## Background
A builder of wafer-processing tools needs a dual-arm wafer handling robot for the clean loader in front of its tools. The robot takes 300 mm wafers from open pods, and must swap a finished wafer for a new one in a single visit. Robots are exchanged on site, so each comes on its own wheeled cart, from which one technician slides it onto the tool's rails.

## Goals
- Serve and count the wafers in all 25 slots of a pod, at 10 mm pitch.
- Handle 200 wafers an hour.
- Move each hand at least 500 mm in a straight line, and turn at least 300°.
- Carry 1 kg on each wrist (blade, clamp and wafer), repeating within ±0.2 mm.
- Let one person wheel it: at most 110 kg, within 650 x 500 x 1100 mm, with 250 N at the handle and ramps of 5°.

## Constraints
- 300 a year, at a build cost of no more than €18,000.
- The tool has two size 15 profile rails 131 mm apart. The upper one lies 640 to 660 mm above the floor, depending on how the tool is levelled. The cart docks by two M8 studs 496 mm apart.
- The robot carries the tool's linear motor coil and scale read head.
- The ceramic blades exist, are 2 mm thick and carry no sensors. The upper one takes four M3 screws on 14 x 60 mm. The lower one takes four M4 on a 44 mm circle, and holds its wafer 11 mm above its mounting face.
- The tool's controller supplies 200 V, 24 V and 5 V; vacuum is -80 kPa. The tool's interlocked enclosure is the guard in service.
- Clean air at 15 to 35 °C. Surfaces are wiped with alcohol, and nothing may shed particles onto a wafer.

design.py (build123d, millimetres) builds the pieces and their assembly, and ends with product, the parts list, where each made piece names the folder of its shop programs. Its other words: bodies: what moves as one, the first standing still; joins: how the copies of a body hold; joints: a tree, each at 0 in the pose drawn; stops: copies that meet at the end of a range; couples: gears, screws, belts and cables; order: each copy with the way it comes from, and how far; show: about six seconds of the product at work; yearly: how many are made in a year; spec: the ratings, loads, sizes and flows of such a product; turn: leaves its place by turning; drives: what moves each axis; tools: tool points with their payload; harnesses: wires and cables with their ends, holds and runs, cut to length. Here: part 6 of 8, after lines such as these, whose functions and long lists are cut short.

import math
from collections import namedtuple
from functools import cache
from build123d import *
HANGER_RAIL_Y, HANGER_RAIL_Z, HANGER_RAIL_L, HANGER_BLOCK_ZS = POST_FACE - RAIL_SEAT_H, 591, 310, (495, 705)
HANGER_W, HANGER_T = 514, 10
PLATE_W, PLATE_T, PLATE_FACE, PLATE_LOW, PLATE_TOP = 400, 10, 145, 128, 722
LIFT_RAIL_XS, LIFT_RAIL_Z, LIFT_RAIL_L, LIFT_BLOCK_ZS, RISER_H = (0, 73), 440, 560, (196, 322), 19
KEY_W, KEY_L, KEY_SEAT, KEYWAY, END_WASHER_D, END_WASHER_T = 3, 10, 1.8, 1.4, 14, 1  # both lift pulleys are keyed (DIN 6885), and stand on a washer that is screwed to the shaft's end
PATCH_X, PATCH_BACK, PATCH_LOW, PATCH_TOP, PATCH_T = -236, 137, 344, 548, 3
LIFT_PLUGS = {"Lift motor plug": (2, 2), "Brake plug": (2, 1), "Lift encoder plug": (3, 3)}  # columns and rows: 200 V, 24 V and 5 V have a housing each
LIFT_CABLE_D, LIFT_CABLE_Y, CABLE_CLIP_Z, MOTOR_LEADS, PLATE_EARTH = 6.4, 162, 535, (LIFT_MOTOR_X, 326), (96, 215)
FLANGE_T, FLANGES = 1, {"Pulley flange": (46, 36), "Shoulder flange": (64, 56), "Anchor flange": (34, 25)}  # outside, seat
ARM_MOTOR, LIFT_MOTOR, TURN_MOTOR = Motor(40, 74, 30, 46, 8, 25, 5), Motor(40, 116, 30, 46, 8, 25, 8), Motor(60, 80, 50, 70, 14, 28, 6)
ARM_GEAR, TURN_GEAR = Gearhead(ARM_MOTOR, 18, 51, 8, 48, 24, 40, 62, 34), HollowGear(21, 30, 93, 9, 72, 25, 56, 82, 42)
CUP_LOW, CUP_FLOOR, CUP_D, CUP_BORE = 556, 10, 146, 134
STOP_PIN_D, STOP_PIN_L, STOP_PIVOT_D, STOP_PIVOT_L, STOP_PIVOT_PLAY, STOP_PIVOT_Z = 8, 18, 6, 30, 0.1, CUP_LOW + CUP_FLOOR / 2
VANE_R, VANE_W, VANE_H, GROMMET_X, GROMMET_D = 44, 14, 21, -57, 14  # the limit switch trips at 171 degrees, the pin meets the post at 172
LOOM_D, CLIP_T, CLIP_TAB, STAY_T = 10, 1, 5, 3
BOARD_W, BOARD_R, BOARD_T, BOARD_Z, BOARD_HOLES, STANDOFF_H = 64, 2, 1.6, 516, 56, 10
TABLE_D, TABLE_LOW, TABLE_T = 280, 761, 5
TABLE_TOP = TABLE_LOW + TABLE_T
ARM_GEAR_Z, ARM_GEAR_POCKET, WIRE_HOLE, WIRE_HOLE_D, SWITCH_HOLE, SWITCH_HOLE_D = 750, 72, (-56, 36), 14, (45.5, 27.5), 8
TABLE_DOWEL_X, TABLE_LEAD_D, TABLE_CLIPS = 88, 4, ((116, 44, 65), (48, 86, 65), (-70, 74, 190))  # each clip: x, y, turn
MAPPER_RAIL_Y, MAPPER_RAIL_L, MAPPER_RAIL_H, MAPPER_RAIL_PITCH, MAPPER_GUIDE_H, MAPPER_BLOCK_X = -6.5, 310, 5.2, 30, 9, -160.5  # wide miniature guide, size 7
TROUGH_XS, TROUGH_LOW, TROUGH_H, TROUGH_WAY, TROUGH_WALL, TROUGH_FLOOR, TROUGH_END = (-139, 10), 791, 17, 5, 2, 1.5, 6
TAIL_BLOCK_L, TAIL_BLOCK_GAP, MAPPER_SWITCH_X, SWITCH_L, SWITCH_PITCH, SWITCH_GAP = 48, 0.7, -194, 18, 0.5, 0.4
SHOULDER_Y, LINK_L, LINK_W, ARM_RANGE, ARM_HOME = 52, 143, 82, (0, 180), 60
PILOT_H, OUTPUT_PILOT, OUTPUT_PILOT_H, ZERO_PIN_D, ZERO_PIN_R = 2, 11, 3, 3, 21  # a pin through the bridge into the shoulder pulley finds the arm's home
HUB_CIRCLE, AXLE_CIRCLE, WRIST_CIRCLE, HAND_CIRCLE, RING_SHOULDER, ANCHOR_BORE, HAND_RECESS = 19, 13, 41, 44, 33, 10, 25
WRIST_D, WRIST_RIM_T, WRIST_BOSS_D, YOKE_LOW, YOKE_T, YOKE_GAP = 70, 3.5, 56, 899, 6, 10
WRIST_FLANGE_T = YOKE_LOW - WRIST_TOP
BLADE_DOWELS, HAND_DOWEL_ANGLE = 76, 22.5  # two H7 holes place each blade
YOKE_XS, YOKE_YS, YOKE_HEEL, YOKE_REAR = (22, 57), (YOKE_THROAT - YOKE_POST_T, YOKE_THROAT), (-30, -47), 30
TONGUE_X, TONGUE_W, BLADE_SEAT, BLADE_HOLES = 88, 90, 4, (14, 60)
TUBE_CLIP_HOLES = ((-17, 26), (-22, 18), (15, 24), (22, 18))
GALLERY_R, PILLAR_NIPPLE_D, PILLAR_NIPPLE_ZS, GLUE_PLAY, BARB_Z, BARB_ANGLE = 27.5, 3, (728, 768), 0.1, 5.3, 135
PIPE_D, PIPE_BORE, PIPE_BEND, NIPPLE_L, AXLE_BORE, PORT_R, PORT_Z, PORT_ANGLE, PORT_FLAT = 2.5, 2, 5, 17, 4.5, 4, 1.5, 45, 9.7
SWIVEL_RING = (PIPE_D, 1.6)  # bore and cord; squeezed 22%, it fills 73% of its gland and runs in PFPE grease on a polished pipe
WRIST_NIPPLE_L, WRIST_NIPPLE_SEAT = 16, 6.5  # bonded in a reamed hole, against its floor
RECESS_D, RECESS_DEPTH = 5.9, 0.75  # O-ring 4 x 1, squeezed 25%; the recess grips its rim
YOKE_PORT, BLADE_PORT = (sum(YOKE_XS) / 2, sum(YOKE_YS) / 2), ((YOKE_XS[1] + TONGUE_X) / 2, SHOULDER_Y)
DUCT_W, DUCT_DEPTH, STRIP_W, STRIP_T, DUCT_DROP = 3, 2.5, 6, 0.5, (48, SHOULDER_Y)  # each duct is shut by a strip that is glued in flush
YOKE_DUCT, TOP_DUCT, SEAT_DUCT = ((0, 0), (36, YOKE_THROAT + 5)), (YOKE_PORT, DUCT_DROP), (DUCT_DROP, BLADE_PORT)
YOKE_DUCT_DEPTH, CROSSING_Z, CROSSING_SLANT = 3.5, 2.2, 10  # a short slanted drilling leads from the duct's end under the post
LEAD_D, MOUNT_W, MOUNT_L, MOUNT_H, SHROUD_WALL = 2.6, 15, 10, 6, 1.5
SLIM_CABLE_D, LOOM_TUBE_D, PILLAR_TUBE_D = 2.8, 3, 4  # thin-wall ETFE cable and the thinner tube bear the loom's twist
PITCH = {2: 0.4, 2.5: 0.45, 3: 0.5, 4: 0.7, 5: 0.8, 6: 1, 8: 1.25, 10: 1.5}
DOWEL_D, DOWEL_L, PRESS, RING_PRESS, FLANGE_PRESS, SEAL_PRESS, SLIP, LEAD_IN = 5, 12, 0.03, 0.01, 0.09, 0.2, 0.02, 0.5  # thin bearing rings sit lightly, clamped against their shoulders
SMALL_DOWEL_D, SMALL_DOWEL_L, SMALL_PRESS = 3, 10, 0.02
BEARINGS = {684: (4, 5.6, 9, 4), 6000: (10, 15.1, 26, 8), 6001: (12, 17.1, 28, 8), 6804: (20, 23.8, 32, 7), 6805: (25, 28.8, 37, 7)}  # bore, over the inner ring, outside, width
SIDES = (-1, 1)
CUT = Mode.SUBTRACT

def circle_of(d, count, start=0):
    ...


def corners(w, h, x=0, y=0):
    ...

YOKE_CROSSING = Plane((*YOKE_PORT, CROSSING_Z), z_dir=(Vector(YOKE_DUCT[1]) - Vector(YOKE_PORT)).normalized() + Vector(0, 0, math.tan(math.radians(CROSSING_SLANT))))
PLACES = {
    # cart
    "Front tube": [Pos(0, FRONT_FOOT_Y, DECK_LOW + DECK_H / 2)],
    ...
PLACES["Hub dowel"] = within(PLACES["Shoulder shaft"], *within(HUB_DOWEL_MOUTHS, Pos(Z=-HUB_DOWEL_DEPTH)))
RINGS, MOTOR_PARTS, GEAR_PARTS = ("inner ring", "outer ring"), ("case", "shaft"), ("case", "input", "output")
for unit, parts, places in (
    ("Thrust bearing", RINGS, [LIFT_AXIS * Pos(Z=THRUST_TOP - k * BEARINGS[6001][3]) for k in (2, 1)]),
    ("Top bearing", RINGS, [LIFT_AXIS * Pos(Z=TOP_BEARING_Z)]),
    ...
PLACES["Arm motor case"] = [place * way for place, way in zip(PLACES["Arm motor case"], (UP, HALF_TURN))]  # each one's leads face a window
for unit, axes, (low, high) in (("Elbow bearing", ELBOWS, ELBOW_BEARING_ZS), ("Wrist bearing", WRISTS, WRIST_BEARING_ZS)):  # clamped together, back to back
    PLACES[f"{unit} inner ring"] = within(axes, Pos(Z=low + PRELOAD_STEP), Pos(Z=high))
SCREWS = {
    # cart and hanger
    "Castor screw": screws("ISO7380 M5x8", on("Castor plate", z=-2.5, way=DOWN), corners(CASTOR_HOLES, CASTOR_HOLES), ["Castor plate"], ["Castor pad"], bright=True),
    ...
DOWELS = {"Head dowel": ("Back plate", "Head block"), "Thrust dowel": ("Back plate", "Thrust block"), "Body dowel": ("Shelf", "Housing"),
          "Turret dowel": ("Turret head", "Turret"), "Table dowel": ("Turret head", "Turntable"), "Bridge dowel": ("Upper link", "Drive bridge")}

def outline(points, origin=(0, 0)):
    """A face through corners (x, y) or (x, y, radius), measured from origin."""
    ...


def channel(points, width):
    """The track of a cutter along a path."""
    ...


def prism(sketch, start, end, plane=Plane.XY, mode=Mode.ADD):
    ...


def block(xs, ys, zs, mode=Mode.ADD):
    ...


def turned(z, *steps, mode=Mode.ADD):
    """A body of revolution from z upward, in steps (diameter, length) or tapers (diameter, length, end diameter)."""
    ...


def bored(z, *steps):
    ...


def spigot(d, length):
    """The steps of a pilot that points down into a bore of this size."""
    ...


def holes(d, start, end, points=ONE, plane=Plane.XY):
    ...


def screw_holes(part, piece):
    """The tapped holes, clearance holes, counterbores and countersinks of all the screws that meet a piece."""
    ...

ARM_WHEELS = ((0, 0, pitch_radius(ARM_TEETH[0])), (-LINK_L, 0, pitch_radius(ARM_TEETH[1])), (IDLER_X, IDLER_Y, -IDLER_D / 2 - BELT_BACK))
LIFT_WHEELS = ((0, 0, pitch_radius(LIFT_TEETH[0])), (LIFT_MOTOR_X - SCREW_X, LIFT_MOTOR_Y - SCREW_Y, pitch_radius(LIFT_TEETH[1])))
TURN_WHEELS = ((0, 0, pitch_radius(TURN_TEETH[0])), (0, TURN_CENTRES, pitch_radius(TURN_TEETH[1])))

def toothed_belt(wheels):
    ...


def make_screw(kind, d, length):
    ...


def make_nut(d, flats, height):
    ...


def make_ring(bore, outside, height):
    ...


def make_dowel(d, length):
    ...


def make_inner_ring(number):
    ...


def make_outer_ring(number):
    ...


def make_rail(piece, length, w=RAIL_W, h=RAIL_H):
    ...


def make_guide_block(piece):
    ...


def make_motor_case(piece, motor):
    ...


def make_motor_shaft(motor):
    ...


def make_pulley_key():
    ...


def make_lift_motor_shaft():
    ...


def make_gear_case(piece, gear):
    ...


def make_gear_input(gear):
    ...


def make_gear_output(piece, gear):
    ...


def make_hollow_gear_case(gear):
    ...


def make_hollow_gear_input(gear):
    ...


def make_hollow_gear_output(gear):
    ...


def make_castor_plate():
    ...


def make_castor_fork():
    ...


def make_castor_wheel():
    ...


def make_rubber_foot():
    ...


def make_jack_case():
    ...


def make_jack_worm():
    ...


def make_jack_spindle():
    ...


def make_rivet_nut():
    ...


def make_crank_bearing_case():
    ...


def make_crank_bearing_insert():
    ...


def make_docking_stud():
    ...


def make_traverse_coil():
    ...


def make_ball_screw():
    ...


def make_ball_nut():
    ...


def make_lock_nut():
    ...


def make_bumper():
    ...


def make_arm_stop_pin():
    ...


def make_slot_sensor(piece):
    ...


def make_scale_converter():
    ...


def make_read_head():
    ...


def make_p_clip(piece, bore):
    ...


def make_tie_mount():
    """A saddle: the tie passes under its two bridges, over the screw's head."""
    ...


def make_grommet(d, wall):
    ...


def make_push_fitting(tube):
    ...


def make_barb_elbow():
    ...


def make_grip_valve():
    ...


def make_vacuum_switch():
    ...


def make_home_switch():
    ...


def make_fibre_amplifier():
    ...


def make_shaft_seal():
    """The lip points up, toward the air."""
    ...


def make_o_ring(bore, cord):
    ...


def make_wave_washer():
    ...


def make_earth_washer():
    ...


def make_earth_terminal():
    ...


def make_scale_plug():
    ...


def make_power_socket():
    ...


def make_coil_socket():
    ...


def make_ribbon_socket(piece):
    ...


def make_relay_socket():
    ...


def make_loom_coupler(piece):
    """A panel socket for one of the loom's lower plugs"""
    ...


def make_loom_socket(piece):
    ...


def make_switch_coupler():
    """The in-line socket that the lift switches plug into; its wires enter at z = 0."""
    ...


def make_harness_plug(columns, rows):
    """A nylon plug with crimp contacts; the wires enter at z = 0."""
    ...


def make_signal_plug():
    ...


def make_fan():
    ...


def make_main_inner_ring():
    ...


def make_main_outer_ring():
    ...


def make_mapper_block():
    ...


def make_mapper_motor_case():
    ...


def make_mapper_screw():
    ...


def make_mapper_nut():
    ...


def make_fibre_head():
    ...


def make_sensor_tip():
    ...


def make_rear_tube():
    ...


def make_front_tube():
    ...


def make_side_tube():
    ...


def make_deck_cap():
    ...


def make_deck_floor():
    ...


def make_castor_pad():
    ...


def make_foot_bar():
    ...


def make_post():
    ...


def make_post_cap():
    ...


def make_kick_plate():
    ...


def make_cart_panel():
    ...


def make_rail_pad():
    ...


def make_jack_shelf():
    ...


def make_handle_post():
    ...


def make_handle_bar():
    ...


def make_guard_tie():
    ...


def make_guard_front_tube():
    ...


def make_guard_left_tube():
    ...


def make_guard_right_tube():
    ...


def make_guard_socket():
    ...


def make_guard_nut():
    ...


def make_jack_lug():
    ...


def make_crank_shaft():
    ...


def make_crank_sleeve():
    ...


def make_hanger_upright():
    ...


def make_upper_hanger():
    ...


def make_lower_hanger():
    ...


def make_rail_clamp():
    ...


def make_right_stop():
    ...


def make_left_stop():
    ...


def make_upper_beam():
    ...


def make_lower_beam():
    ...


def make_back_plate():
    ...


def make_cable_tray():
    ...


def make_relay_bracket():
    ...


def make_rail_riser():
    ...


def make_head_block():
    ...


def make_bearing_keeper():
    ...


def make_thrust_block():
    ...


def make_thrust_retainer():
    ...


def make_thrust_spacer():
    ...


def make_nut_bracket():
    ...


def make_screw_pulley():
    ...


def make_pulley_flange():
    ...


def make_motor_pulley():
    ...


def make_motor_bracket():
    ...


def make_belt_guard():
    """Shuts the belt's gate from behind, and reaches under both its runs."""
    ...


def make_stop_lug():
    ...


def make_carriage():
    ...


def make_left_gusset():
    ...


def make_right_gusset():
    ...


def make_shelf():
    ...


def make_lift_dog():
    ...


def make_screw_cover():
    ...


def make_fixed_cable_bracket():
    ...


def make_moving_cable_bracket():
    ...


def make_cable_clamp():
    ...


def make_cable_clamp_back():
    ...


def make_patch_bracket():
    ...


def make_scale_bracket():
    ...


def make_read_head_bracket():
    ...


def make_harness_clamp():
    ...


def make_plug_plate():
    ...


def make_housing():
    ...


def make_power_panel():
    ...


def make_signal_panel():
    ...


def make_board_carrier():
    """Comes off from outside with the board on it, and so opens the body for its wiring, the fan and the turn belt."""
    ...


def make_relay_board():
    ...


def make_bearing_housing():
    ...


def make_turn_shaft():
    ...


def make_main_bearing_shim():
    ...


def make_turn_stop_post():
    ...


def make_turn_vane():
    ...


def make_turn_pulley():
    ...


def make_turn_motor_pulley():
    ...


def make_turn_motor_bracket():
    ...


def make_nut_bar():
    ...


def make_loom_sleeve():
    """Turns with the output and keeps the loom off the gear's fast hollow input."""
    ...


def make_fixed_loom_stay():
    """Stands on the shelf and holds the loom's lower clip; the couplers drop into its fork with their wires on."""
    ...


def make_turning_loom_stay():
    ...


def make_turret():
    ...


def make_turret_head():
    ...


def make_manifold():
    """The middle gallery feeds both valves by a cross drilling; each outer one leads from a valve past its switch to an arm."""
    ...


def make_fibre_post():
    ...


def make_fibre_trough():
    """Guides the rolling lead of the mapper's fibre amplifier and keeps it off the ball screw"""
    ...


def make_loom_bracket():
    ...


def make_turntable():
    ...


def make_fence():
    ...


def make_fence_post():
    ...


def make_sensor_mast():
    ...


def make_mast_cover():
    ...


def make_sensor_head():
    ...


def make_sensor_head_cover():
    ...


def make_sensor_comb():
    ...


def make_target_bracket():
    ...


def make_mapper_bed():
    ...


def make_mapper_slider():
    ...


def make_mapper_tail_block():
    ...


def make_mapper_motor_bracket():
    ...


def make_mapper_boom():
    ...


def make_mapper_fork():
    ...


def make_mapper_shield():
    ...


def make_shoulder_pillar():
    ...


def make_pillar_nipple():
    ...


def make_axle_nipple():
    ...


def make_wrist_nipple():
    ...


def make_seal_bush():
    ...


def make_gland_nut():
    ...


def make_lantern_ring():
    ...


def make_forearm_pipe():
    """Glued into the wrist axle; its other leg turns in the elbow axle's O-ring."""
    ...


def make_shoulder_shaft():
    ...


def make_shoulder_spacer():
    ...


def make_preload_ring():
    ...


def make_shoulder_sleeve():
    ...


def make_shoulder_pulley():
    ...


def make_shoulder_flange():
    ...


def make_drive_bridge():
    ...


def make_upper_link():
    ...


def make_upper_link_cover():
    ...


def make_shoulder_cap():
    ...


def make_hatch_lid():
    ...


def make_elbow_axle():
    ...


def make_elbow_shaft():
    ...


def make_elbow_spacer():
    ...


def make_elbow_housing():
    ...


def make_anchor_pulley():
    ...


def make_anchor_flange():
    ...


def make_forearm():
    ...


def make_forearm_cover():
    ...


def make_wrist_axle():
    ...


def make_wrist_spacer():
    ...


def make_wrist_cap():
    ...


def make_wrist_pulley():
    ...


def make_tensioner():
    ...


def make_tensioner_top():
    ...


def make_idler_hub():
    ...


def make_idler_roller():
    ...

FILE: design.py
def wrist_flange():
    """A flange with its pilot in the wrist pulley and the vacuum's way through it"""
    turned(-PILOT_H, *spigot(BEARINGS[6804][2] - RING_PRESS, PILOT_H), (WRIST_D, WRIST_RIM_T), (WRIST_BOSS_D, WRIST_FLANGE_T - WRIST_RIM_T))
    bored(-PILOT_H, (HAND_RECESS, PILOT_H), (PIPE_D, WRIST_NIPPLE_SEAT), (PIPE_BORE, WRIST_FLANGE_T - WRIST_NIPPLE_SEAT - RECESS_DEPTH), (RECESS_D, RECESS_DEPTH))


def make_upper_wrist_flange():
    with BuildPart() as flange:
        wrist_flange()
        screw_holes(flange, "Upper wrist flange")
    return flange.part


def make_lower_wrist_flange():
    with BuildPart() as flange:
        wrist_flange()
        with PolarLocations(HAND_CIRCLE / 2, 4):
            Hole(2)  # M4 for the lower blade's mount, over the pulley that turns with it
        holes(DOWEL_D, 0, WRIST_FLANGE_T, circle_of(HAND_CIRCLE, 2, HAND_DOWEL_ANGLE))
        screw_holes(flange, "Lower wrist flange")
    return flange.part


def make_yoke_plate():
    (near, far), (edge, inner), top = YOKE_XS, YOKE_YS, YOKE_T + YOKE_GAP
    with BuildPart() as plate:
        prism(outline([(near, edge, 1), (far, edge, 1), (far, -86), (31, -20, 10), (31, YOKE_REAR, 6), (YOKE_HEEL[0], YOKE_REAR, 6), (*YOKE_HEEL, 6)]), 0, top)
        block((YOKE_HEEL[0], far), (inner, YOKE_REAR), (YOKE_T, top), CUT)
        screw_holes(plate, "Yoke plate")
        for w, depth in ((STRIP_W, STRIP_T), (DUCT_W, YOKE_DUCT_DEPTH)):  # vacuum from the wrist to the post, and up it to the blade plate
            prism(channel(YOKE_DUCT, w), YOKE_T - depth, YOKE_T, mode=CUT)
        holes(PIPE_D, 0, YOKE_T)
        holes(PIPE_BORE, -PIPE_BORE, math.dist(YOKE_PORT, YOKE_DUCT[1]), plane=YOKE_CROSSING)
        holes(PIPE_D, CROSSING_Z, top, [YOKE_PORT])
        holes(RECESS_D, top - RECESS_DEPTH, top, [YOKE_PORT])
    return plate.part


def make_blade_plate():
    (near, far), (edge, _) = YOKE_XS, YOKE_YS
    front, rear = SHOULDER_Y - TONGUE_W / 2, SHOULDER_Y + TONGUE_W / 2
    with BuildPart() as plate:
        prism(outline([(near, edge, 1), (far, edge, 1), (far, front, 3.5), (TONGUE_X, front, 1), (TONGUE_X, rear, 1), (30, rear), (YOKE_HEEL[0], 76, 6), (*YOKE_HEEL, 6)]), 0, YOKE_T)
        block((far, TONGUE_X), (front - 4, rear), (BLADE_SEAT, YOKE_T), CUT)  # the blade's seat
        Hole(18.5)
        holes(3, 0, YOKE_T, corners(*BLADE_HOLES, *BLADE_PORT))  # M3 for the blade
        holes(DOWEL_D, 0, YOKE_T, [(BLADE_PORT[0], BLADE_PORT[1] + s * BLADE_DOWELS / 2) for s in SIDES])
        holes(RECESS_D, BLADE_SEAT - RECESS_DEPTH, BLADE_SEAT, [BLADE_PORT])
        holes(2.5, 0, YOKE_T, TUBE_CLIP_HOLES)
        screw_holes(plate, "Blade plate")
        for w, depth in ((STRIP_W, STRIP_T), (DUCT_W, DUCT_DEPTH)):  # vacuum along the top, then under the seat to the blade
            prism(channel(TOP_DUCT, w), YOKE_T - depth, YOKE_T, mode=CUT)
            prism(channel(SEAT_DUCT, w), 0, depth, mode=CUT)
        holes(PIPE_D, 0, YOKE_T, [YOKE_PORT, DUCT_DROP, BLADE_PORT])
    return plate.part


def duct_strip(start, end):
    with BuildPart() as strip:
        prism(channel([(0, 0), Vector(end) - Vector(start)], STRIP_W - 2 * GLUE_PLAY), 0, STRIP_T)
    return strip.part


def make_yoke_duct_strip():
    return duct_strip(*YOKE_DUCT)


def make_top_duct_strip():
    return duct_strip(*TOP_DUCT)


def make_seat_duct_strip():
    return duct_strip(*SEAT_DUCT)


# ---------------------------------------------------------------- assembly


def screwed(name):
    row = SCREWS[name]
    return [seat * make_screw(row.kind, row.d, row.length) for seat in row.seats]


def placed(name, piece):
    return [place * piece for place in PLACES[name]]


if __name__ == "__main__":
    assembly = Compound(children=[
        *placed("Front tube", make_front_tube()),  # Front tube
        *placed("Rear tube", make_rear_tube()),  # Rear tube
        *placed("Side tube", make_side_tube()),  # Side tube
        *placed("Deck cap", make_deck_cap()),  # Deck cap
        *placed("Deck floor", make_deck_floor()),  # Deck floor
        *placed("Castor pad", make_castor_pad()),  # Castor pad
        *placed("Foot bar", make_foot_bar()),  # Foot bar
        *placed("Post", make_post()),  # Post
        *placed("Post cap", make_post_cap()),  # Post cap
        *placed("Kick plate", make_kick_plate()),  # Kick plate
        *placed("Cart panel", make_cart_panel()),  # Cart panel
        *placed("Rail pad", make_rail_pad()),  # Rail pad
        *placed("Jack shelf", make_jack_shelf()),  # Jack shelf
        *placed("Handle post", make_handle_post()),  # Handle post
        *placed("Handle bar", make_handle_bar()),  # Handle bar
        *placed("Castor plate", make_castor_plate()),  # Castor plate
        *placed("Castor fork", make_castor_fork()),  # Castor fork
        *placed("Castor wheel", make_castor_wheel()),  # Castor wheel
        *placed("Rubber foot", make_rubber_foot()),  # Rubber foot
        *placed("Foot washer", make_ring(10.5, 20, 2)),  # Foot washer
        *placed("Foot nut", make_nut(10, 16, 8.4)),  # Foot nut
        *placed("Long nut", make_nut(10, 14, 38)),  # Long nut
        *placed("Guard front tube", make_guard_front_tube()),  # Guard front tube
        *placed("Guard left tube", make_guard_left_tube()),  # Guard left tube
        *placed("Guard right tube", make_guard_right_tube()),  # Guard right tube
        *placed("Guard socket", make_guard_socket()),  # Guard socket
        *placed("Guard tie", make_guard_tie()),  # Guard tie
        *placed("Guard nut", make_guard_nut()),  # Guard nut

        *placed("Jack case", make_jack_case()),  # Jack case
        *placed("Jack worm", make_jack_worm()),  # Jack worm
        *placed("Jack spindle", make_jack_spindle()),  # Jack spindle
        *placed("Jack lug", make_jack_lug()),  # Jack lug
        *placed("Crank shaft", make_crank_shaft()),  # Crank shaft
        *placed("Crank sleeve", make_crank_sleeve()),  # Crank sleeve
        *placed("Rivet nut", make_rivet_nut()),  # Rivet nut
        *placed("Crank bearing case", make_crank_bearing_case()),  # Crank bearing case
        *placed("Crank bearing insert", make_crank_bearing_insert()),  # Crank bearing insert
        *placed("Hanger rail", make_rail("Hanger rail", HANGER_RAIL_L)),  # Hanger rail
        *placed("Hanger block", make_guide_block("Hanger block")),  # Hanger block
        *placed("Hanger upright", make_hanger_upright()),  # Hanger upright
        *placed("Upper hanger", make_upper_hanger()),  # Upper hanger
        *placed("Lower hanger", make_lower_hanger()),  # Lower hanger
        *placed("Traverse rail", make_rail("Traverse rail", HANGER_W)),  # Traverse rail
        *placed("Traverse block", make_guide_block("Traverse block")),  # Traverse block
        *placed("Rail clamp", make_rail_clamp()),  # Rail clamp
        *placed("Left stop", make_left_stop()),  # Left stop
        *placed("Right stop", make_right_stop()),  # Right stop
        *placed("Docking stud", make_docking_stud()),  # Docking stud
        *placed("Docking nut", make_nut(8, 13, 6.8)),  # Docking nut
        *placed("Upper beam", make_upper_beam()),  # Upper beam
        *placed("Lower beam", make_lower_beam()),  # Lower beam
        *placed("Back plate", make_back_plate()),  # Back plate
        *placed("Traverse coil", make_traverse_coil()),  # Traverse coil
        *placed("Cable tray", make_cable_tray()),  # Cable tray
        *placed("Relay bracket", make_relay_bracket()),  # Relay bracket
        *placed("Relay socket", make_relay_socket()),  # Relay socket
        *placed("Rail riser", make_rail_riser()),  # Rail riser
        *placed("Lift rail", make_rail("Lift rail", LIFT_RAIL_L)),  # Lift rail
        *placed("Lift block", make_guide_block("Lift block")),  # Lift block
        *placed("Head block", make_head_block()),  # Head block
        *placed("Bearing keeper", make_bearing_keeper()),  # Bearing keeper
        *placed("Circlip", make_ring(9.6, 14.5, 1)),  # Circlip
        *placed("Head dowel", make_dowel(DOWEL_D, DOWEL_L)),  # Head dowel
        *placed("Thrust dowel", make_dowel(DOWEL_D, DOWEL_L)),  # Thrust dowel
        *placed("Thrust block", make_thrust_block()),  # Thrust block
        *placed("Thrust retainer", make_thrust_retainer()),  # Thrust retainer
        *placed("Thrust spacer", make_thrust_spacer()),  # Thrust spacer
        *placed("Thrust nut", make_lock_nut()),  # Thrust nut
        *placed("Ball screw", make_ball_screw()),  # Ball screw
        *placed("Ball nut", make_ball_nut()),  # Ball nut
        *placed("Nut bracket", make_nut_bracket()),  # Nut bracket
        *placed("Screw pulley", make_screw_pulley()),  # Screw pulley
        *placed("Pulley flange", make_pulley_flange()),  # Pulley flange
        *placed("Motor pulley", make_motor_pulley()),  # Motor pulley
        *placed("Pulley key", make_pulley_key()),  # Pulley key
        *placed("End washer", make_ring(3.2, END_WASHER_D, END_WASHER_T)),  # End washer
        *placed("Lift belt", toothed_belt(LIFT_WHEELS)),  # Lift belt
        *placed("Motor bracket", make_motor_bracket()),  # Motor bracket
        *placed("Belt guard", make_belt_guard()),  # Belt guard
        *placed("Lift motor case", make_motor_case("Lift motor case", LIFT_MOTOR)),  # Lift motor case
        *placed("Lift motor shaft", make_lift_motor_shaft()),  # Lift motor shaft
        *placed("Bumper", make_bumper()),  # Bumper
        *placed("Stop lug", make_stop_lug()),  # Stop lug
        *placed("Carriage", make_carriage()),  # Carriage
        *placed("Left gusset", make_left_gusset()),  # Left gusset
        *placed("Right gusset", make_right_gusset()),  # Right gusset
        *placed("Shelf", make_shelf()),  # Shelf
        *placed("Lift sensor", make_slot_sensor("Lift sensor")),  # Lift sensor
        *placed("Lift dog", make_lift_dog()),  # Lift dog
        *placed("Screw cover", make_screw_cover()),  # Screw cover
        *placed("Fixed cable bracket", make_fixed_cable_bracket()),  # Fixed cable bracket
        *placed("Moving cable bracket", make_moving_cable_bracket()),  # Moving cable bracket
        *placed("Cable clamp", make_cable_clamp()),  # Cable clamp
        *placed("Cable clamp back", make_cable_clamp_back()),  # Cable clamp back
        *placed("Patch bracket", make_patch_bracket()),  # Patch bracket
        *placed("Patch spacer", make_ring(4.5, 8, PLATE_FACE - PATCH_BACK)),  # Patch spacer
        *placed("Coil socket", make_coil_socket()),  # Coil socket
        *placed("Scale bracket", make_scale_bracket()),  # Scale bracket
        *placed("Scale converter", make_scale_converter()),  # Scale converter
        *placed("Scale plug", make_scale_plug()),  # Scale plug
        *placed("Read head bracket", make_read_head_bracket()),  # Read head bracket
        *placed("Read head", make_read_head()),  # Read head
        *placed("Harness clamp", make_harness_clamp()),  # Harness clamp
        *placed("Cable clip", make_p_clip("Cable clip", LIFT_CABLE_D)),  # Cable clip
        *placed("Loom clip", make_p_clip("Loom clip", LOOM_D)),  # Loom clip
        *placed("Lead clip", make_p_clip("Lead clip", LEAD_D)),  # Lead clip
        *placed("Tie mount", make_tie_mount()),  # Tie mount
        *placed("Plug plate", make_plug_plate()),  # Plug plate
        *placed("Signal plug", make_signal_plug()),  # Signal plug
        *placed("Lift motor plug", make_harness_plug(*LIFT_PLUGS["Lift motor plug"])),  # Lift motor plug
        *placed("Brake plug", make_harness_plug(*LIFT_PLUGS["Brake plug"])),  # Brake plug
        *placed("Lift encoder plug", make_harness_plug(*LIFT_PLUGS["Lift encoder plug"])),  # Lift encoder plug
        *placed("Harness plug", make_harness_plug(3, 2)),  # Harness plug
        *placed("Scale lead plug", make_harness_plug(4, 4)),  # Scale lead plug
        *placed("Switch coupler", make_switch_coupler()),  # Switch coupler
        *placed("Housing", make_housing()),  # Housing
        *placed("Body washer", make_ring(8.4, 16, 1.6)),  # Body washer
        *placed("Body dowel", make_dowel(DOWEL_D, DOWEL_L)),  # Body dowel
        *placed("Vacuum fitting", make_push_fitting(LOOM_TUBE_D)),  # Vacuum fitting
        *placed("Board carrier", make_board_carrier()),  # Board carrier
        *placed("Board standoff", make_ring(3, 4.2, STANDOFF_H)),  # Board standoff
        *placed("Relay board", make_relay_board()),  # Relay board
        *placed("Earth terminal", make_earth_terminal()),  # Earth terminal
        *placed("Earth washer", make_earth_washer()),  # Earth washer
        *placed("Fan", make_fan()),  # Fan
        *placed("Signal panel", make_signal_panel()),  # Signal panel
        *placed("Power panel", make_power_panel()),  # Power panel
        *placed("Power socket", make_power_socket()),  # Power socket
        *placed("Signal socket", make_ribbon_socket("Signal socket")),  # Signal socket
        *placed("Encoder socket", make_ribbon_socket("Encoder socket")),  # Encoder socket
        *placed("Mapper socket", make_ribbon_socket("Mapper socket")),  # Mapper socket
        *placed("Bearing housing", make_bearing_housing()),  # Bearing housing
        *placed("Turn shaft", make_turn_shaft()),  # Turn shaft
        *placed("Main bearing shim", make_main_bearing_shim()),  # Main bearing shim
        *placed("Turn stop pin", make_dowel(STOP_PIN_D, STOP_PIN_L)),  # Turn stop pin
        *placed("Turn stop post", make_turn_stop_post()),  # Turn stop post
        *placed("Turn stop pivot", make_dowel(STOP_PIVOT_D, STOP_PIVOT_L)),  # Turn stop pivot
        *placed("Turn vane", make_turn_vane()),  # Turn vane
        *placed("Turn sensor", make_slot_sensor("Turn sensor")),  # Turn sensor
        *placed("Sensor grommet", make_grommet(GROMMET_D, CUP_FLOOR)),  # Sensor grommet
        *placed("Turn pulley", make_turn_pulley()),  # Turn pulley
        *placed("Turn motor pulley", make_turn_motor_pulley()),  # Turn motor pulley
        *placed("Turn belt", toothed_belt(TURN_WHEELS)),  # Turn belt
        *placed("Turn motor bracket", make_turn_motor_bracket()),  # Turn motor bracket
        *placed("Nut bar", make_nut_bar()),  # Nut bar
        *placed("Loom sleeve", make_loom_sleeve()),  # Loom sleeve
        *placed("Fixed loom stay", make_fixed_loom_stay()),  # Fixed loom stay
        *placed("Mapper coupler", make_loom_coupler("Mapper coupler")),  # Mapper coupler
        *placed("Encoder coupler", make_loom_coupler("Encoder coupler")),  # Encoder coupler
        *placed("Phase coupler", make_loom_coupler("Phase coupler")),  # Phase coupler
        *placed("Turning loom stay", make_turning_loom_stay()),  # Turning loom stay
        *placed("Turret", make_turret()),  # Turret
        *placed("Turret head", make_turret_head()),  # Turret head
        *placed("Manifold", make_manifold()),  # Manifold
        *placed("Manifold fitting", make_push_fitting(PILLAR_TUBE_D)),  # Manifold fitting
        *placed("Grip valve", make_grip_valve()),  # Grip valve
        *placed("Vacuum switch", make_vacuum_switch()),  # Vacuum switch
        *placed("Table grommet", make_grommet(WIRE_HOLE_D, TABLE_T)),  # Table grommet
        *placed("Table dowel", make_dowel(DOWEL_D, DOWEL_L)),  # Table dowel
        *placed("Turret dowel", make_dowel(DOWEL_D, DOWEL_L)),  # Turret dowel
        *placed("Table clip", make_p_clip("Table clip", TABLE_LEAD_D)),  # Table clip
        *placed("Switch grommet", make_grommet(SWITCH_HOLE_D, TABLE_T)),  # Switch grommet
        *placed("Fibre amplifier", make_fibre_amplifier()),  # Fibre amplifier
        *placed("Fibre post", make_fibre_post()),  # Fibre post
        *placed("Fibre trough", make_fibre_trough()),  # Fibre trough
        *placed("Trough spacer", make_ring(3.2, 6, TROUGH_LOW - TABLE_TOP)),  # Trough spacer
        *placed("Home switch", make_home_switch()),  # Home switch
        *placed("Switch nut", make_nut(5, 8, 2.7)),  # Switch nut
        *placed("Loom bracket", make_loom_bracket()),  # Loom bracket
        *placed("Loom socket", make_loom_socket("Loom socket")),  # Loom socket
        *placed("Motor socket", make_loom_socket("Motor socket")),  # Motor socket
        *placed("Turntable", make_turntable()),  # Turntable
        *placed("Fence", make_fence()),  # Fence
        *placed("Fence post", make_fence_post()),  # Fence post
        *placed("Sensor mast", make_sensor_mast()),  # Sensor mast
        *placed("Mast cover", make_mast_cover()),  # Mast cover
        *placed("Sensor head", make_sensor_head()),  # Sensor head
        *placed("Sensor head cover", make_sensor_head_cover()),  # Sensor head cover
        *placed("Sensor comb", make_sensor_comb()),  # Sensor comb
        *placed("Sensor tip", make_sensor_tip()),  # Sensor tip
        *placed("Target bracket", make_target_bracket()),  # Target bracket
        *placed("Mapper bed", make_mapper_bed()),  # Mapper bed
        *placed("Mapper rail", make_rail("Mapper rail", MAPPER_RAIL_L, 14, MAPPER_RAIL_H)),  # Mapper rail
        *placed("Mapper block", make_mapper_block()),  # Mapper block
        *placed("Mapper slider", make_mapper_slider()),  # Mapper slider
        *placed("Mapper tail block", make_mapper_tail_block()),  # Mapper tail block
        *placed("Mapper motor bracket", make_mapper_motor_bracket()),  # Mapper motor bracket
        *placed("Mapper motor case", make_mapper_motor_case()),  # Mapper motor case
        *placed("Mapper screw", make_mapper_screw()),  # Mapper screw
        *placed("Mapper nut", make_mapper_nut()),  # Mapper nut
        *placed("Mapper boom", make_mapper_boom()),  # Mapper boom
        *placed("Boom dowel", make_dowel(SMALL_DOWEL_D, SMALL_DOWEL_L)),  # Boom dowel
        *placed("Mapper fork", make_mapper_fork()),  # Mapper fork
        *placed("Fibre head", make_fibre_head()),  # Fibre head
        *placed("Mapper shield", make_mapper_shield()),  # Mapper shield
        *placed("Shoulder pillar", make_shoulder_pillar()),  # Shoulder pillar
        *placed("Arm stop pin", make_arm_stop_pin()),  # Arm stop pin
        *placed("Pillar nipple", make_pillar_nipple()),  # Pillar nipple
        *placed("Shaft seal", make_shaft_seal()),  # Shaft seal
        *placed("Lantern ring", make_lantern_ring()),  # Lantern ring
        *placed("Barb elbow", make_barb_elbow()),  # Barb elbow
        *placed("Axle nipple", make_axle_nipple()),  # Axle nipple
        *placed("Wrist nipple", make_wrist_nipple()),  # Wrist nipple
        *placed("Forearm pipe", make_forearm_pipe()),  # Forearm pipe
        *placed("Seal bush", make_seal_bush()),  # Seal bush
        *placed("Gland nut", make_gland_nut()),  # Gland nut
        *placed("Shoulder flange", make_shoulder_flange()),  # Shoulder flange
        *placed("Anchor flange", make_anchor_flange()),  # Anchor flange
        *placed("Swivel O-ring", make_o_ring(*SWIVEL_RING)),  # Swivel O-ring
        *placed("Yoke O-ring", make_o_ring(4, 1)),  # Yoke O-ring
        *placed("Blade O-ring", make_o_ring(4, 1)),  # Blade O-ring
        *placed("Shoulder shaft", make_shoulder_shaft()),  # Shoulder shaft
        *placed("Shoulder spacer", make_shoulder_spacer()),  # Shoulder spacer
        *placed("Preload ring", make_preload_ring()),  # Preload ring
        *placed("Wave washer", make_wave_washer()),  # Wave washer
        *placed("Shoulder sleeve", make_shoulder_sleeve()),  # Shoulder sleeve
        *placed("Shoulder pulley", make_shoulder_pulley()),  # Shoulder pulley
        *placed("Drive bridge", make_drive_bridge()),  # Drive bridge
        *placed("Bridge dowel", make_dowel(DOWEL_D, DOWEL_L)),  # Bridge dowel
        *placed("Hub dowel", make_dowel(SMALL_DOWEL_D, SMALL_DOWEL_L)),  # Hub dowel
        *placed("Upper link", make_upper_link()),  # Upper link
        *placed("Upper link cover", make_upper_link_cover()),  # Upper link cover
        *placed("Shoulder cap", make_shoulder_cap()),  # Shoulder cap
        *placed("Hatch lid", make_hatch_lid()),  # Hatch lid
        *placed("Elbow axle", make_elbow_axle()),  # Elbow axle
        *placed("Elbow shaft", make_elbow_shaft()),  # Elbow shaft
        *placed("Elbow housing", make_elbow_housing()),  # Elbow housing
        *placed("Elbow spacer", make_elbow_spacer()),  # Elbow spacer
        *placed("Anchor pulley", make_anchor_pulley()),  # Anchor pulley
        *placed("Forearm", make_forearm()),  # Forearm
        *placed("Forearm cover", make_forearm_cover()),  # Forearm cover
        *placed("Wrist axle", make_wrist_axle()),  # Wrist axle
        *placed("Wrist spacer", make_wrist_spacer()),  # Wrist spacer
        *placed("Wrist cap", make_wrist_cap()),  # Wrist cap
        *placed("Wrist pulley", make_wrist_pulley()),  # Wrist pulley
        *placed("Arm belt", toothed_belt(ARM_WHEELS)),  # Arm belt
        *placed("Tensioner", make_tensioner()),  # Tensioner
        *placed("Tensioner top", make_tensioner_top()),  # Tensioner top
        *placed("Idler pin", make_dowel(6, 18)),  # Idler pin
        *placed("Idler hub", make_idler_hub()),  # Idler hub
        *placed("Idler roller", make_idler_roller()),  # Idler roller
        *placed("Upper wrist flange", make_upper_wrist_flange()),  # Upper wrist flange
        *placed("Lower wrist flange", make_lower_wrist_flange()),  # Lower wrist flange
        *placed("Yoke plate", make_yoke_plate()),  # Yoke plate
        *placed("Blade plate", make_blade_plate()),  # Blade plate
        *placed("Yoke duct strip", make_yoke_duct_strip()),  # Yoke duct strip
        *placed("Top duct strip", make_top_duct_strip()),  # Top duct strip
        *placed("Seat duct strip", make_seat_duct_strip()),  # Seat duct strip
        *placed("Thrust bearing inner ring", make_inner_ring(6001)),  # Thrust bearing inner ring
        *placed("Thrust bearing outer ring", make_outer_ring(6001)),  # Thrust bearing outer ring
        *placed("Top bearing inner ring", make_inner_ring(6000)),  # Top bearing inner ring
        *placed("Top bearing outer ring", make_outer_ring(6000)),  # Top bearing outer ring
        *placed("Main bearing inner ring", make_main_inner_ring()),  # Main bearing inner ring
        *placed("Main bearing outer ring", make_main_outer_ring()),  # Main bearing outer ring
        *placed("Mapper bearing inner ring", make_inner_ring(684)),  # Mapper bearing inner ring
        *placed("Mapper bearing outer ring", make_outer_ring(684)),  # Mapper bearing outer ring
        *placed("Shoulder bearing inner ring", make_inner_ring(6805)),  # Shoulder bearing inner ring
        *placed("Shoulder bearing outer ring", make_outer_ring(6805)),  # Shoulder bearing outer ring
        *placed("Elbow bearing inner ring", make_inner_ring(6805)),  # Elbow bearing inner ring
        *placed("Elbow bearing outer ring", make_outer_ring(6805)),  # Elbow bearing outer ring
        *placed("Wrist bearing inner ring", make_inner_ring(6804)),  # Wrist bearing inner ring
        *placed("Wrist bearing outer ring", make_outer_ring(6804)),  # Wrist bearing outer ring
        *placed("Turn gear case", make_hollow_gear_case(TURN_GEAR)),  # Turn gear case
        *placed("Turn gear input", make_hollow_gear_input(TURN_GEAR)),  # Turn gear input
        *placed("Turn gear output", make_hollow_gear_output(TURN_GEAR)),  # Turn gear output
        *placed("Turn motor case", make_motor_case("Turn motor case", TURN_MOTOR)),  # Turn motor case
        *placed("Turn motor shaft", make_motor_shaft(TURN_MOTOR)),  # Turn motor shaft
        *placed("Arm gear case", make_gear_case("Arm gear case", ARM_GEAR)),  # Arm gear case
        *placed("Arm gear input", make_gear_input(ARM_GEAR)),  # Arm gear input
        *placed("Arm gear output", make_gear_output("Arm gear output", ARM_GEAR)),  # Arm gear output
        *placed("Arm motor case", make_motor_case("Arm motor case", ARM_MOTOR)),  # Arm motor case
        *placed("Arm motor shaft", make_motor_shaft(ARM_MOTOR)),  # Arm motor shaft
        *screwed("Castor screw"),  # Castor screw
        *screwed("Jack screw"),  # Jack screw
        *screwed("Crank bearing screw"),  # Crank bearing screw
        *screwed("Sleeve set screw"),  # Sleeve set screw
        *screwed("Hanger rail screw"),  # Hanger rail screw
        *screwed("Hanger block screw"),  # Hanger block screw
        *screwed("Upper hanger screw"),  # Upper hanger screw
        *screwed("Lower hanger screw"),  # Lower hanger screw
        *screwed("Lug screw"),  # Lug screw
        *screwed("Traverse rail screw"),  # Traverse rail screw
        *screwed("Rail clamp screw"),  # Rail clamp screw
        *screwed("Stop screw"),  # Stop screw
        *screwed("Traverse block screw"),  # Traverse block screw
        *screwed("Beam bolt"),  # Beam bolt
        *screwed("Coil screw"),  # Coil screw
        *screwed("Tray screw"),  # Tray screw
        *screwed("Relay bracket screw"),  # Relay bracket screw
        *screwed("Relay socket screw"),  # Relay socket screw
        *screwed("Lift rail screw"),  # Lift rail screw
        *screwed("Lift block screw"),  # Lift block screw
        *screwed("Head block screw"),  # Head block screw
        *screwed("Thrust block screw"),  # Thrust block screw
        *screwed("Motor bracket screw"),  # Motor bracket screw
        *screwed("Retainer screw"),  # Retainer screw
        *screwed("Keeper screw"),  # Keeper screw
        *screwed("Belt guard screw"),  # Belt guard screw
        *screwed("Lift motor screw"),  # Lift motor screw
        *screwed("Screw pulley set screw"),  # Screw pulley set screw
        *screwed("Motor pulley set screw"),  # Motor pulley set screw
        *screwed("Shaft end screw"),  # Shaft end screw
        *screwed("Ball nut screw"),  # Ball nut screw
        *screwed("Nut bracket screw"),  # Nut bracket screw
        *screwed("Stop lug screw"),  # Stop lug screw
        *screwed("Gusset screw"),  # Gusset screw
        *screwed("Shelf screw"),  # Shelf screw
        *screwed("Lift sensor screw"),  # Lift sensor screw
        *screwed("Dog screw"),  # Dog screw
        *screwed("Screw cover screw"),  # Screw cover screw
        *screwed("Fixed bracket screw"),  # Fixed bracket screw
        *screwed("Moving bracket screw"),  # Moving bracket screw
        *screwed("Cable clamp screw"),  # Cable clamp screw
        *screwed("Patch screw"),  # Patch screw
        *screwed("Coil socket screw"),  # Coil socket screw
        *screwed("Scale bracket screw"),  # Scale bracket screw
        *screwed("Converter screw"),  # Converter screw
        *screwed("Scale plug screw"),  # Scale plug screw
        *screwed("Read head bracket screw"),  # Read head bracket screw
        *screwed("Read head screw"),  # Read head screw
        *screwed("Harness clamp screw"),  # Harness clamp screw
        *screwed("Cable clip screw"),  # Cable clip screw
        *screwed("Loom clip screw"),  # Loom clip screw
        *screwed("Plug plate screw"),  # Plug plate screw
        *screwed("Body bolt"),  # Body bolt
        *screwed("Fan screw"),  # Fan screw
        *screwed("Panel screw"),  # Panel screw
        *screwed("Carrier screw"),  # Carrier screw
        *screwed("Board screw"),  # Board screw
        *screwed("Earth screw"),  # Earth screw
        *screwed("Power socket screw"),  # Power socket screw
        *screwed("Signal socket screw"),  # Signal socket screw
        *screwed("Encoder socket screw"),  # Encoder socket screw
        *screwed("Mapper socket screw"),  # Mapper socket screw
        *screwed("Ring screw"),  # Ring screw
        *screwed("Main bearing screw"),  # Main bearing screw
        *screwed("Turn gear screw"),  # Turn gear screw
        *screwed("Turn motor screw"),  # Turn motor screw
        *screwed("Turn bracket screw"),  # Turn bracket screw
        *screwed("Turn pulley set screw"),  # Turn pulley set screw
        *screwed("Turn motor set screw"),  # Turn motor set screw
        *screwed("Turn sensor screw"),  # Turn sensor screw
        *screwed("Vane screw"),  # Vane screw
        *screwed("Fixed stay screw"),  # Fixed stay screw
        *screwed("Coupler screw"),  # Coupler screw
        *screwed("Turning stay screw"),  # Turning stay screw
        *screwed("Turn shaft screw"),  # Turn shaft screw
        *screwed("Turret screw"),  # Turret screw
        *screwed("Turret head screw"),  # Turret head screw
        *screwed("Manifold screw"),  # Manifold screw
        *screwed("Manifold plug"),  # Manifold plug
        *screwed("Valve screw"),  # Valve screw
        *screwed("Amplifier screw"),  # Amplifier screw
        *screwed("Table clip screw"),  # Table clip screw
        *screwed("Trough screw"),  # Trough screw
        *screwed("Arm gear screw"),  # Arm gear screw
        *screwed("Arm motor screw"),  # Arm motor screw
        *screwed("Loom bracket screw"),  # Loom bracket screw
        *screwed("Loom socket screw"),  # Loom socket screw
        *screwed("Turntable screw"),  # Turntable screw
        *screwed("Fence post screw"),  # Fence post screw
        *screwed("Fence screw"),  # Fence screw
        *screwed("Mast screw"),  # Mast screw
        *screwed("Mast cover screw"),  # Mast cover screw
        *screwed("Sensor head screw"),  # Sensor head screw
        *screwed("Sensor cover screw"),  # Sensor cover screw
        *screwed("Comb screw"),  # Comb screw
        *screwed("Target screw"),  # Target screw
        *screwed("Mapper bed screw"),  # Mapper bed screw
        *screwed("Mapper rail screw"),  # Mapper rail screw
        *screwed("Slider screw"),  # Slider screw
        *screwed("Tail block screw"),  # Tail block screw
        *screwed("Mapper bracket screw"),  # Mapper bracket screw
        *screwed("Mapper motor screw"),  # Mapper motor screw
        *screwed("Boom screw"),  # Boom screw
        *screwed("Fork screw"),  # Fork screw
        *screwed("Fibre head screw"),  # Fibre head screw
        *screwed("Shield screw"),  # Shield screw
        *screwed("Pillar screw"),  # Pillar screw
        *screwed("Shoulder shaft screw"),  # Shoulder shaft screw
        *screwed("Shoulder pulley screw"),  # Shoulder pulley screw
        *screwed("Bridge hub screw"),  # Bridge hub screw
        *screwed("Bridge foot screw"),  # Bridge foot screw
        *screwed("Elbow axle screw"),  # Elbow axle screw
        *screwed("Elbow housing screw"),  # Elbow housing screw
        *screwed("Elbow hub screw"),  # Elbow hub screw
        *screwed("Anchor set screw"),  # Anchor set screw
        *screwed("Wrist axle screw"),  # Wrist axle screw
        *screwed("Wrist cap screw"),  # Wrist cap screw
        *screwed("Tensioner screw"),  # Tensioner screw
        *screwed("Tensioner top screw"),  # Tensioner top screw
        *screwed("Belt jack screw"),  # Belt jack screw
        *screwed("Upper cover screw"),  # Upper cover screw
        *screwed("Lid screw"),  # Lid screw
        *screwed("Shoulder cap screw"),  # Shoulder cap screw
        *screwed("Forearm cover screw"),  # Forearm cover screw
        *screwed("Wrist flange screw"),  # Wrist flange screw
        *screwed("Yoke screw"),  # Yoke screw
        *screwed("Blade plate screw"),  # Blade plate screw
        *screwed("Pillar plug"),  # Pillar plug
    ])

# ---------------------------------------------------------------- product

YELLOW, BLACK, SLATE, SLATE_PAINT, BLACK_PAINT = "#f0d21e paint", "#17181b anodised", "#2e3037 anodised", "#2e3037 paint", "black paint"
STEEL, ALUMINIUM, ALUMINIUM_SHEET, STAINLESS = "mild steel S235", "aluminium 6061-T6", "aluminium 5052-H32", "stainless steel 303"
MADE = [
    (STEEL, YELLOW, ["Front tube", "Rear tube", "Side tube", "Deck cap", "Deck floor", "Castor pad", "Foot bar", "Post", "Post cap", "Kick plate", "Cart panel", "Rail pad", "Jack shelf", "Handle post", "Handle bar",
                     "Guard front tube", "Guard left tube", "Guard right tube", "Guard socket", "Guard tie", "Left stop", "Right stop"]),
    (STEEL, "zinc steel", ["Jack lug"]),
    ("alloy steel 42CrMo4", "blackened steel", ["Turn stop post"]),
    (ALUMINIUM, BLACK, ["Upper hanger", "Lower hanger", "Upper beam", "Lower beam", "Back plate", "Rail riser", "Head block", "Thrust block", "Thrust retainer", "Nut bracket", "Motor bracket", "Stop lug", "Carriage",
                        "Left gusset", "Right gusset", "Shelf", "Turntable", "Fence post", "Sensor mast", "Sensor head", "Sensor comb",
                        "Mapper bed", "Mapper slider", "Mapper tail block", "Mapper motor bracket", "Mapper boom", "Mapper fork"]),
    (ALUMINIUM, SLATE, ["Signal panel", "Power panel", "Bearing housing", "Turret", "Turret head", "Shoulder pillar", "Upper link cover", "Shoulder cap", "Hatch lid", "Forearm cover", "Elbow housing",
                        "Upper wrist flange", "Lower wrist flange", "Yoke plate", "Blade plate"]),
    (ALUMINIUM_SHEET, SLATE, ["Board carrier", "Yoke duct strip", "Top duct strip", "Seat duct strip"]),
    ("aluminium 7075-T6", SLATE, ["Upper link", "Forearm"]),
    ("aluminium A356", SLATE_PAINT, ["Housing"]),
    ("aluminium 7075-T6", "aluminium", ["Screw pulley", "Motor pulley", "Shoulder pulley", "Anchor pulley", "Wrist pulley", "Drive bridge", "Turn shaft", "Turn pulley", "Turn motor pulley", *FLANGES]),
    (ALUMINIUM, "aluminium", ["Hanger upright", "Turn motor bracket", "Manifold", "Tensioner", "Tensioner top"]),
    (ALUMINIUM_SHEET, BLACK, ["Cable tray", "Relay bracket", "Lift dog", "Screw cover", "Fixed cable bracket", "Moving cable bracket", "Scale bracket", "Belt guard", "Turn vane",
                              "Fence", "Mast cover", "Sensor head cover", "Target bracket", "Mapper shield"]),
    (ALUMINIUM_SHEET, "aluminium", ["Patch bracket", "Loom bracket", "Fixed loom stay"]),
    ("stainless steel 304", "stainless steel", ["Rail clamp", "Plug plate", "Bearing keeper", "Read head bracket", "Nut bar", "Main bearing shim", "Turning loom stay", "Pillar nipple", "Axle nipple", "Wrist nipple", "Forearm pipe"]),
    (STAINLESS, "stainless steel", ["Crank shaft", "Crank sleeve", "Thrust spacer", "Shoulder shaft", "Shoulder spacer", "Preload ring", "Shoulder sleeve",
                                    "Elbow axle", "Elbow shaft", "Elbow spacer", "Wrist axle", "Wrist spacer", "Wrist cap"]),
    ("acetal (POM)", "#e3d5ae plastic", ["Cable clamp", "Cable clamp back"]),
    ("acetal (POM)", "black plastic", ["Harness clamp", "Loom sleeve", "Fibre post", "Fibre trough", "Lantern ring", "Seal bush"]),
    ("phosphor bronze", "bronze", ["Gland nut"]),
    ("FR4", "green plastic", ["Relay board"]),  # solder mask
]
STANDARD = {"Foot washer": "ISO7089 M10", "Foot nut": "ISO4032 M10", "Docking nut": "ISO4032 M8", "Body washer": "ISO7089 M8", "Idler pin": "ISO2338 6x18",
            "Switch nut": f"ISO4035 M5x{SWITCH_PITCH}", "Board standoff": f"STANDOFF M3x{STANDOFF_H}", **dict.fromkeys(DOWELS, f"ISO2338 {DOWEL_D}x{DOWEL_L}"),
            **dict.fromkeys(("Hub dowel", "Boom dowel"), f"ISO2338 {SMALL_DOWEL_D}x{SMALL_DOWEL_L}"),
            **{f"{unit} bearing {ring}": f"BEARING {number}" for unit, number in (("Thrust", 6001), ("Top", 6000), ("Mapper", 684), ("Shoulder", 6805), ("Elbow", 6805), ("Wrist", 6804)) for ring in RINGS}}
BLACKENED = ("Foot washer", "Foot nut", "Body washer")
O_RINGS = {"Swivel O-ring": f"ORING {SWIVEL_RING[0]}x{SWIVEL_RING[1]}", "Yoke O-ring": "ORING 4x1", "Blade O-ring": "ORING 4x1"}
BRIGHT, DARK, NYLON, RUBBER = ("steel", "stainless steel"), ("PA6", "black plastic"), ("PA6", "#efeadb plastic"), ("rubber", "black rubber")
MOTOR_CASE, SHELL = ("aluminium", BLACK_PAINT), ("zinc", "nickel")
UNITS = {  # each part: material and finish, grams
    "swivel castor 50 mm with brake, 60 kg": {"Castor plate": (("steel", "zinc steel"), 90), "Castor fork": (("steel", "zinc steel"), 110), "Castor wheel": (RUBBER, 45)},
    "rubber levelling foot 80 mm, M10 stud with hexagon socket": {"Rubber foot": (RUBBER, 240)},
    "coupling nut M10": {"Long nut": (("steel", "blackened steel"), 27)},
    "blind rivet nut M6, thin head, knurled": {"Rivet nut": (("steel", "zinc steel"), 3)},
    "square weld nut M8": {"Guard nut": ((STEEL, YELLOW), 7)},
    "worm gear lead screw jack 2.5 kN, self-locking, 1 mm a turn": {"Jack case": (("aluminium", "aluminium"), 480), "Jack worm": (BRIGHT, 110), "Jack spindle": (BRIGHT, 95)},
    "two-bolt flange bearing, 10 mm bore": {"Crank bearing case": (("zinc", "zinc"), 40), "Crank bearing insert": (BRIGHT, 25)},
    "linear guide size 15, 310 long, two blocks": {"Hanger rail": (BRIGHT, 450), "Hanger block": (BRIGHT, 180)},
    "linear guide size 15, 514 long, two blocks": {"Traverse rail": (("steel", "blackened steel"), 745), "Traverse block": (("steel", "blackened steel"), 180)},
    "linear guide size 15, 560 long, two blocks, cleanroom grease": {"Lift rail": (("steel", "blackened steel"), 840), "Lift block": (("steel", "blackened steel"), 180)},
    "wide miniature linear guide size 7, 310 long": {"Mapper rail": (("steel", "blackened steel"), 160), "Mapper block": (("steel", "blackened steel"), 30)},
    "hexagon spacer stud M8": {"Docking stud": (BRIGHT, 44)},
    "spacer tube 4.5 x 8 x 8": {"Patch spacer": (BRIGHT, 2)},
    "spacer tube 3.2 x 6 x 25": {"Trough spacer": (("aluminium", BLACK), 1.4)},
    "linear motor coil 200 V 400 W with thermal protector": {"Traverse coil": (("steel", BLACK_PAINT), 3600)},
    "ground ball screw 15 x 10, 590 long, flanged nut": {"Ball screw": (("steel", "blackened steel"), 780), "Ball nut": (("steel", "blackened steel"), 340)},
    "toothed belt 336-3M-9": {"Lift belt": (RUBBER, 8)},
    "parallel key DIN 6885 A 3 x 3 x 10": {"Pulley key": (("steel", "steel"), 0.7)},
    "shaft end washer 3.2 x 14 x 1": {"End washer": (BRIGHT, 1.1)},
    "toothed belt 225-3M-9": {"Turn belt": (RUBBER, 5)},
    "toothed belt 444-3GT-9": {"Arm belt": (RUBBER, 10)},
    "servo motor 200 V 150 W with encoder and 24 V brake, keyed and tapped shaft": {"Lift motor case": (MOTOR_CASE, 620), "Lift motor shaft": (BRIGHT, 110)},

    "servo motor 200 V 200 W with encoder": {"Turn motor case": (MOTOR_CASE, 670), "Turn motor shaft": (BRIGHT, 230)},
    "servo motor 200 V 100 W with encoder": {"Arm motor case": (MOTOR_CASE, 310), "Arm motor shaft": (BRIGHT, 90)},
    "hollow-shaft strain wave reducer size 20, 50:1": {"Turn gear case": (BRIGHT, 950), "Turn gear input": (BRIGHT, 110), "Turn gear output": (BRIGHT, 240)},
    "strain wave reducer size 14, 50:1": {"Arm gear case": (BRIGHT, 450), "Arm gear input": (BRIGHT, 50), "Arm gear output": (BRIGHT, 120)},
    "crossed roller ring 80 x 165 x 22 with mounting holes": {"Main bearing inner ring": (BRIGHT, 1000), "Main bearing outer ring": (BRIGHT, 1610)},
    "stepper motor 28 mm 24 V 16 W with ball screw 6 x 10": {"Mapper motor case": (MOTOR_CASE, 90), "Mapper screw": (("steel", "blackened steel"), 95), "Mapper nut": (BRIGHT, 18)},
    "flat idler 21 mm on ball bearings": {"Idler hub": (BRIGHT, 5), "Idler roller": (("aluminium", "aluminium"), 9)},
    "urethane bumper 16 x 15, 90 Shore A, M5 stud": {"Bumper": (("rubber PU", "black rubber"), 6)},
    "slotted optical switch 24 V 0.4 W": {"Lift sensor": (DARK, 3)},
    "slotted optical switch 24 V 0.4 W, light-on": {"Turn sensor": (DARK, 3)},
    "linear scale read head 5 V 0.5 W": {"Read head": (("aluminium", BLACK_PAINT), 12)},
    "self-locking bearing nut M12 x 1": {"Thrust nut": (BRIGHT, 9)},
    "hardened dowel pin 8 x 18, DIN 6325": {"Turn stop pin": (("bearing steel 100Cr6", "steel"), 7)},
    "hardened dowel pin 6 x 30, DIN 6325": {"Turn stop pivot": (("bearing steel 100Cr6", "steel"), 6.6)},
    "stop pin, ground shank 4 m6, with urethane-covered head 7 x 3.5": {"Arm stop pin": (("steel", "black rubber"), 1)},
    "circlip DIN 471 10 x 1": {"Circlip": (("spring steel", "blackened steel"), 0.5)},
    "wave washer 32 x 36.8 x 0.3, three waves, 3.5 high when free": {"Wave washer": (("stainless spring steel 301", "stainless steel"), 0.6)},
    "nylon P-clip cable clamp 2.6 mm": {"Lead clip": (DARK, 0.2)},
    "nylon P-clip cable clamp 4 mm": {"Table clip": (DARK, 0.3)},
    "nylon P-clip cable clamp 6.4 mm": {"Cable clip": (DARK, 0.5)},
    "nylon P-clip cable clamp 10 mm": {"Loom clip": (DARK, 0.7)},
    "nylon cable tie saddle 15 x 10, for M3": {"Tie mount": (DARK, 0.7)},
    "rubber cable grommet for a 14 mm hole in a 10 mm wall": {"Sensor grommet": (RUBBER, 1)},
    "push-in fitting M5 for 3 mm tube": {"Vacuum fitting": (("brass", "nickel"), 4)},
    "push-in fitting M5 for 4 mm tube, hexagon 8": {"Manifold fitting": (("brass", "nickel"), 4)},
    "barb elbow M6 for 3.2 x 2 tube": {"Barb elbow": (("brass", "nickel"), 4)},
    "3/2 solenoid valve 10 mm for vacuum, with gasket, 24 V 1 W": {"Grip valve": (("PBT-GF30", "grey plastic"), 13)},
    "vacuum switch M5, 0 to -100 kPa, 24 V 0.4 W": {"Vacuum switch": (("PBT-GF30", "grey plastic"), 4)},
    "inductive switch M5 x 0.5, range 1.5 mm, 24 V 0.2 W": {"Home switch": (("steel", "blackened steel"), 3)},
    "fibre amplifier 24 V 0.9 W": {"Fibre amplifier": (DARK, 22)},
    "shaft seal 28 x 35 x 4, FKM": {"Shaft seal": (("rubber FKM", "black rubber"), 2)},
    "rubber cable grommet for a 14 mm hole": {"Table grommet": (RUBBER, 1)},
    "rubber cable grommet for an 8 mm hole": {"Switch grommet": (RUBBER, 0.4)},
    "ring terminal M4 for the earth wire": {"Earth terminal": (("copper", "tin"), 1)},
    "serrated lock washer DIN 6798 A 4.3": {"Earth washer": (BRIGHT, 0.1)},
    "axial fan 40 x 10 with guard, 24 V 1.2 W": {"Fan": (DARK, 45)},
    "through-beam fibre head": {"Fibre head": (("PC", "white plastic"), 1)},
    "fibre sensor tip 3 mm": {"Sensor tip": (BRIGHT, 1)},
    "linear scale interpolator 5 V 1 W": {"Scale converter": (("aluminium", "stainless steel"), 160)},
    "D-sub plug with hood": {"Scale plug": (("ABS", "grey plastic"), 20)},
    "circular panel connector, shell 17, 16 ways, power inlet 200 V 13 A": {"Power socket": (DARK, 22)},
    "circular panel connector, shell 13, with cable clamp, power inlet 200 V 13 A": {"Coil socket": (DARK, 30)},
    "half-pitch ribbon connector, 36 ways": {"Signal socket": (SHELL, 12)},
    "half-pitch ribbon connector, 10 ways": {"Encoder socket": (SHELL, 6)},
    "half-pitch ribbon connector, 14 ways": {"Mapper socket": (SHELL, 7)},
    "half-pitch ribbon plug, 36 ways": {"Signal plug": (SHELL, 45)},
    "nylon cable plug, 4 ways, 600 V": {"Lift motor plug": (NYLON, 3)},
    "nylon cable plug, 2 ways": {"Brake plug": (NYLON, 2)},
    "nylon cable plug, 9 ways": {"Lift encoder plug": (NYLON, 5)},
    "nylon cable plug, 6 ways": {"Harness plug": (NYLON, 4)},
    "nylon cable plug, 16 ways": {"Scale lead plug": (NYLON, 9)},
    "nylon in-line cable socket, 10 ways": {"Switch coupler": (NYLON, 2)},
    "nylon panel connector, 2 x 12 ways": {"Relay socket": (NYLON, 12)},
    "nylon panel connector, 16 ways": {"Loom socket": (NYLON, 6)},
    "nylon panel connector, 4 ways, 600 V": {"Motor socket": (NYLON, 4)},
    "nylon panel connector, 4 ways at 3 mm": {"Mapper coupler": (NYLON, 4)},
    "nylon panel connector, 10 ways at 2 mm": {"Encoder coupler": (NYLON, 4)},
    "nylon panel connector, 8 ways at 3 mm, 600 V": {"Phase coupler": (NYLON, 4)},
}


def thread(male, d, start, end, pitch=None):
    return {"male": male, "d": d, "pitch": pitch or PITCH[d], "from": list(start), "to": list(end)}
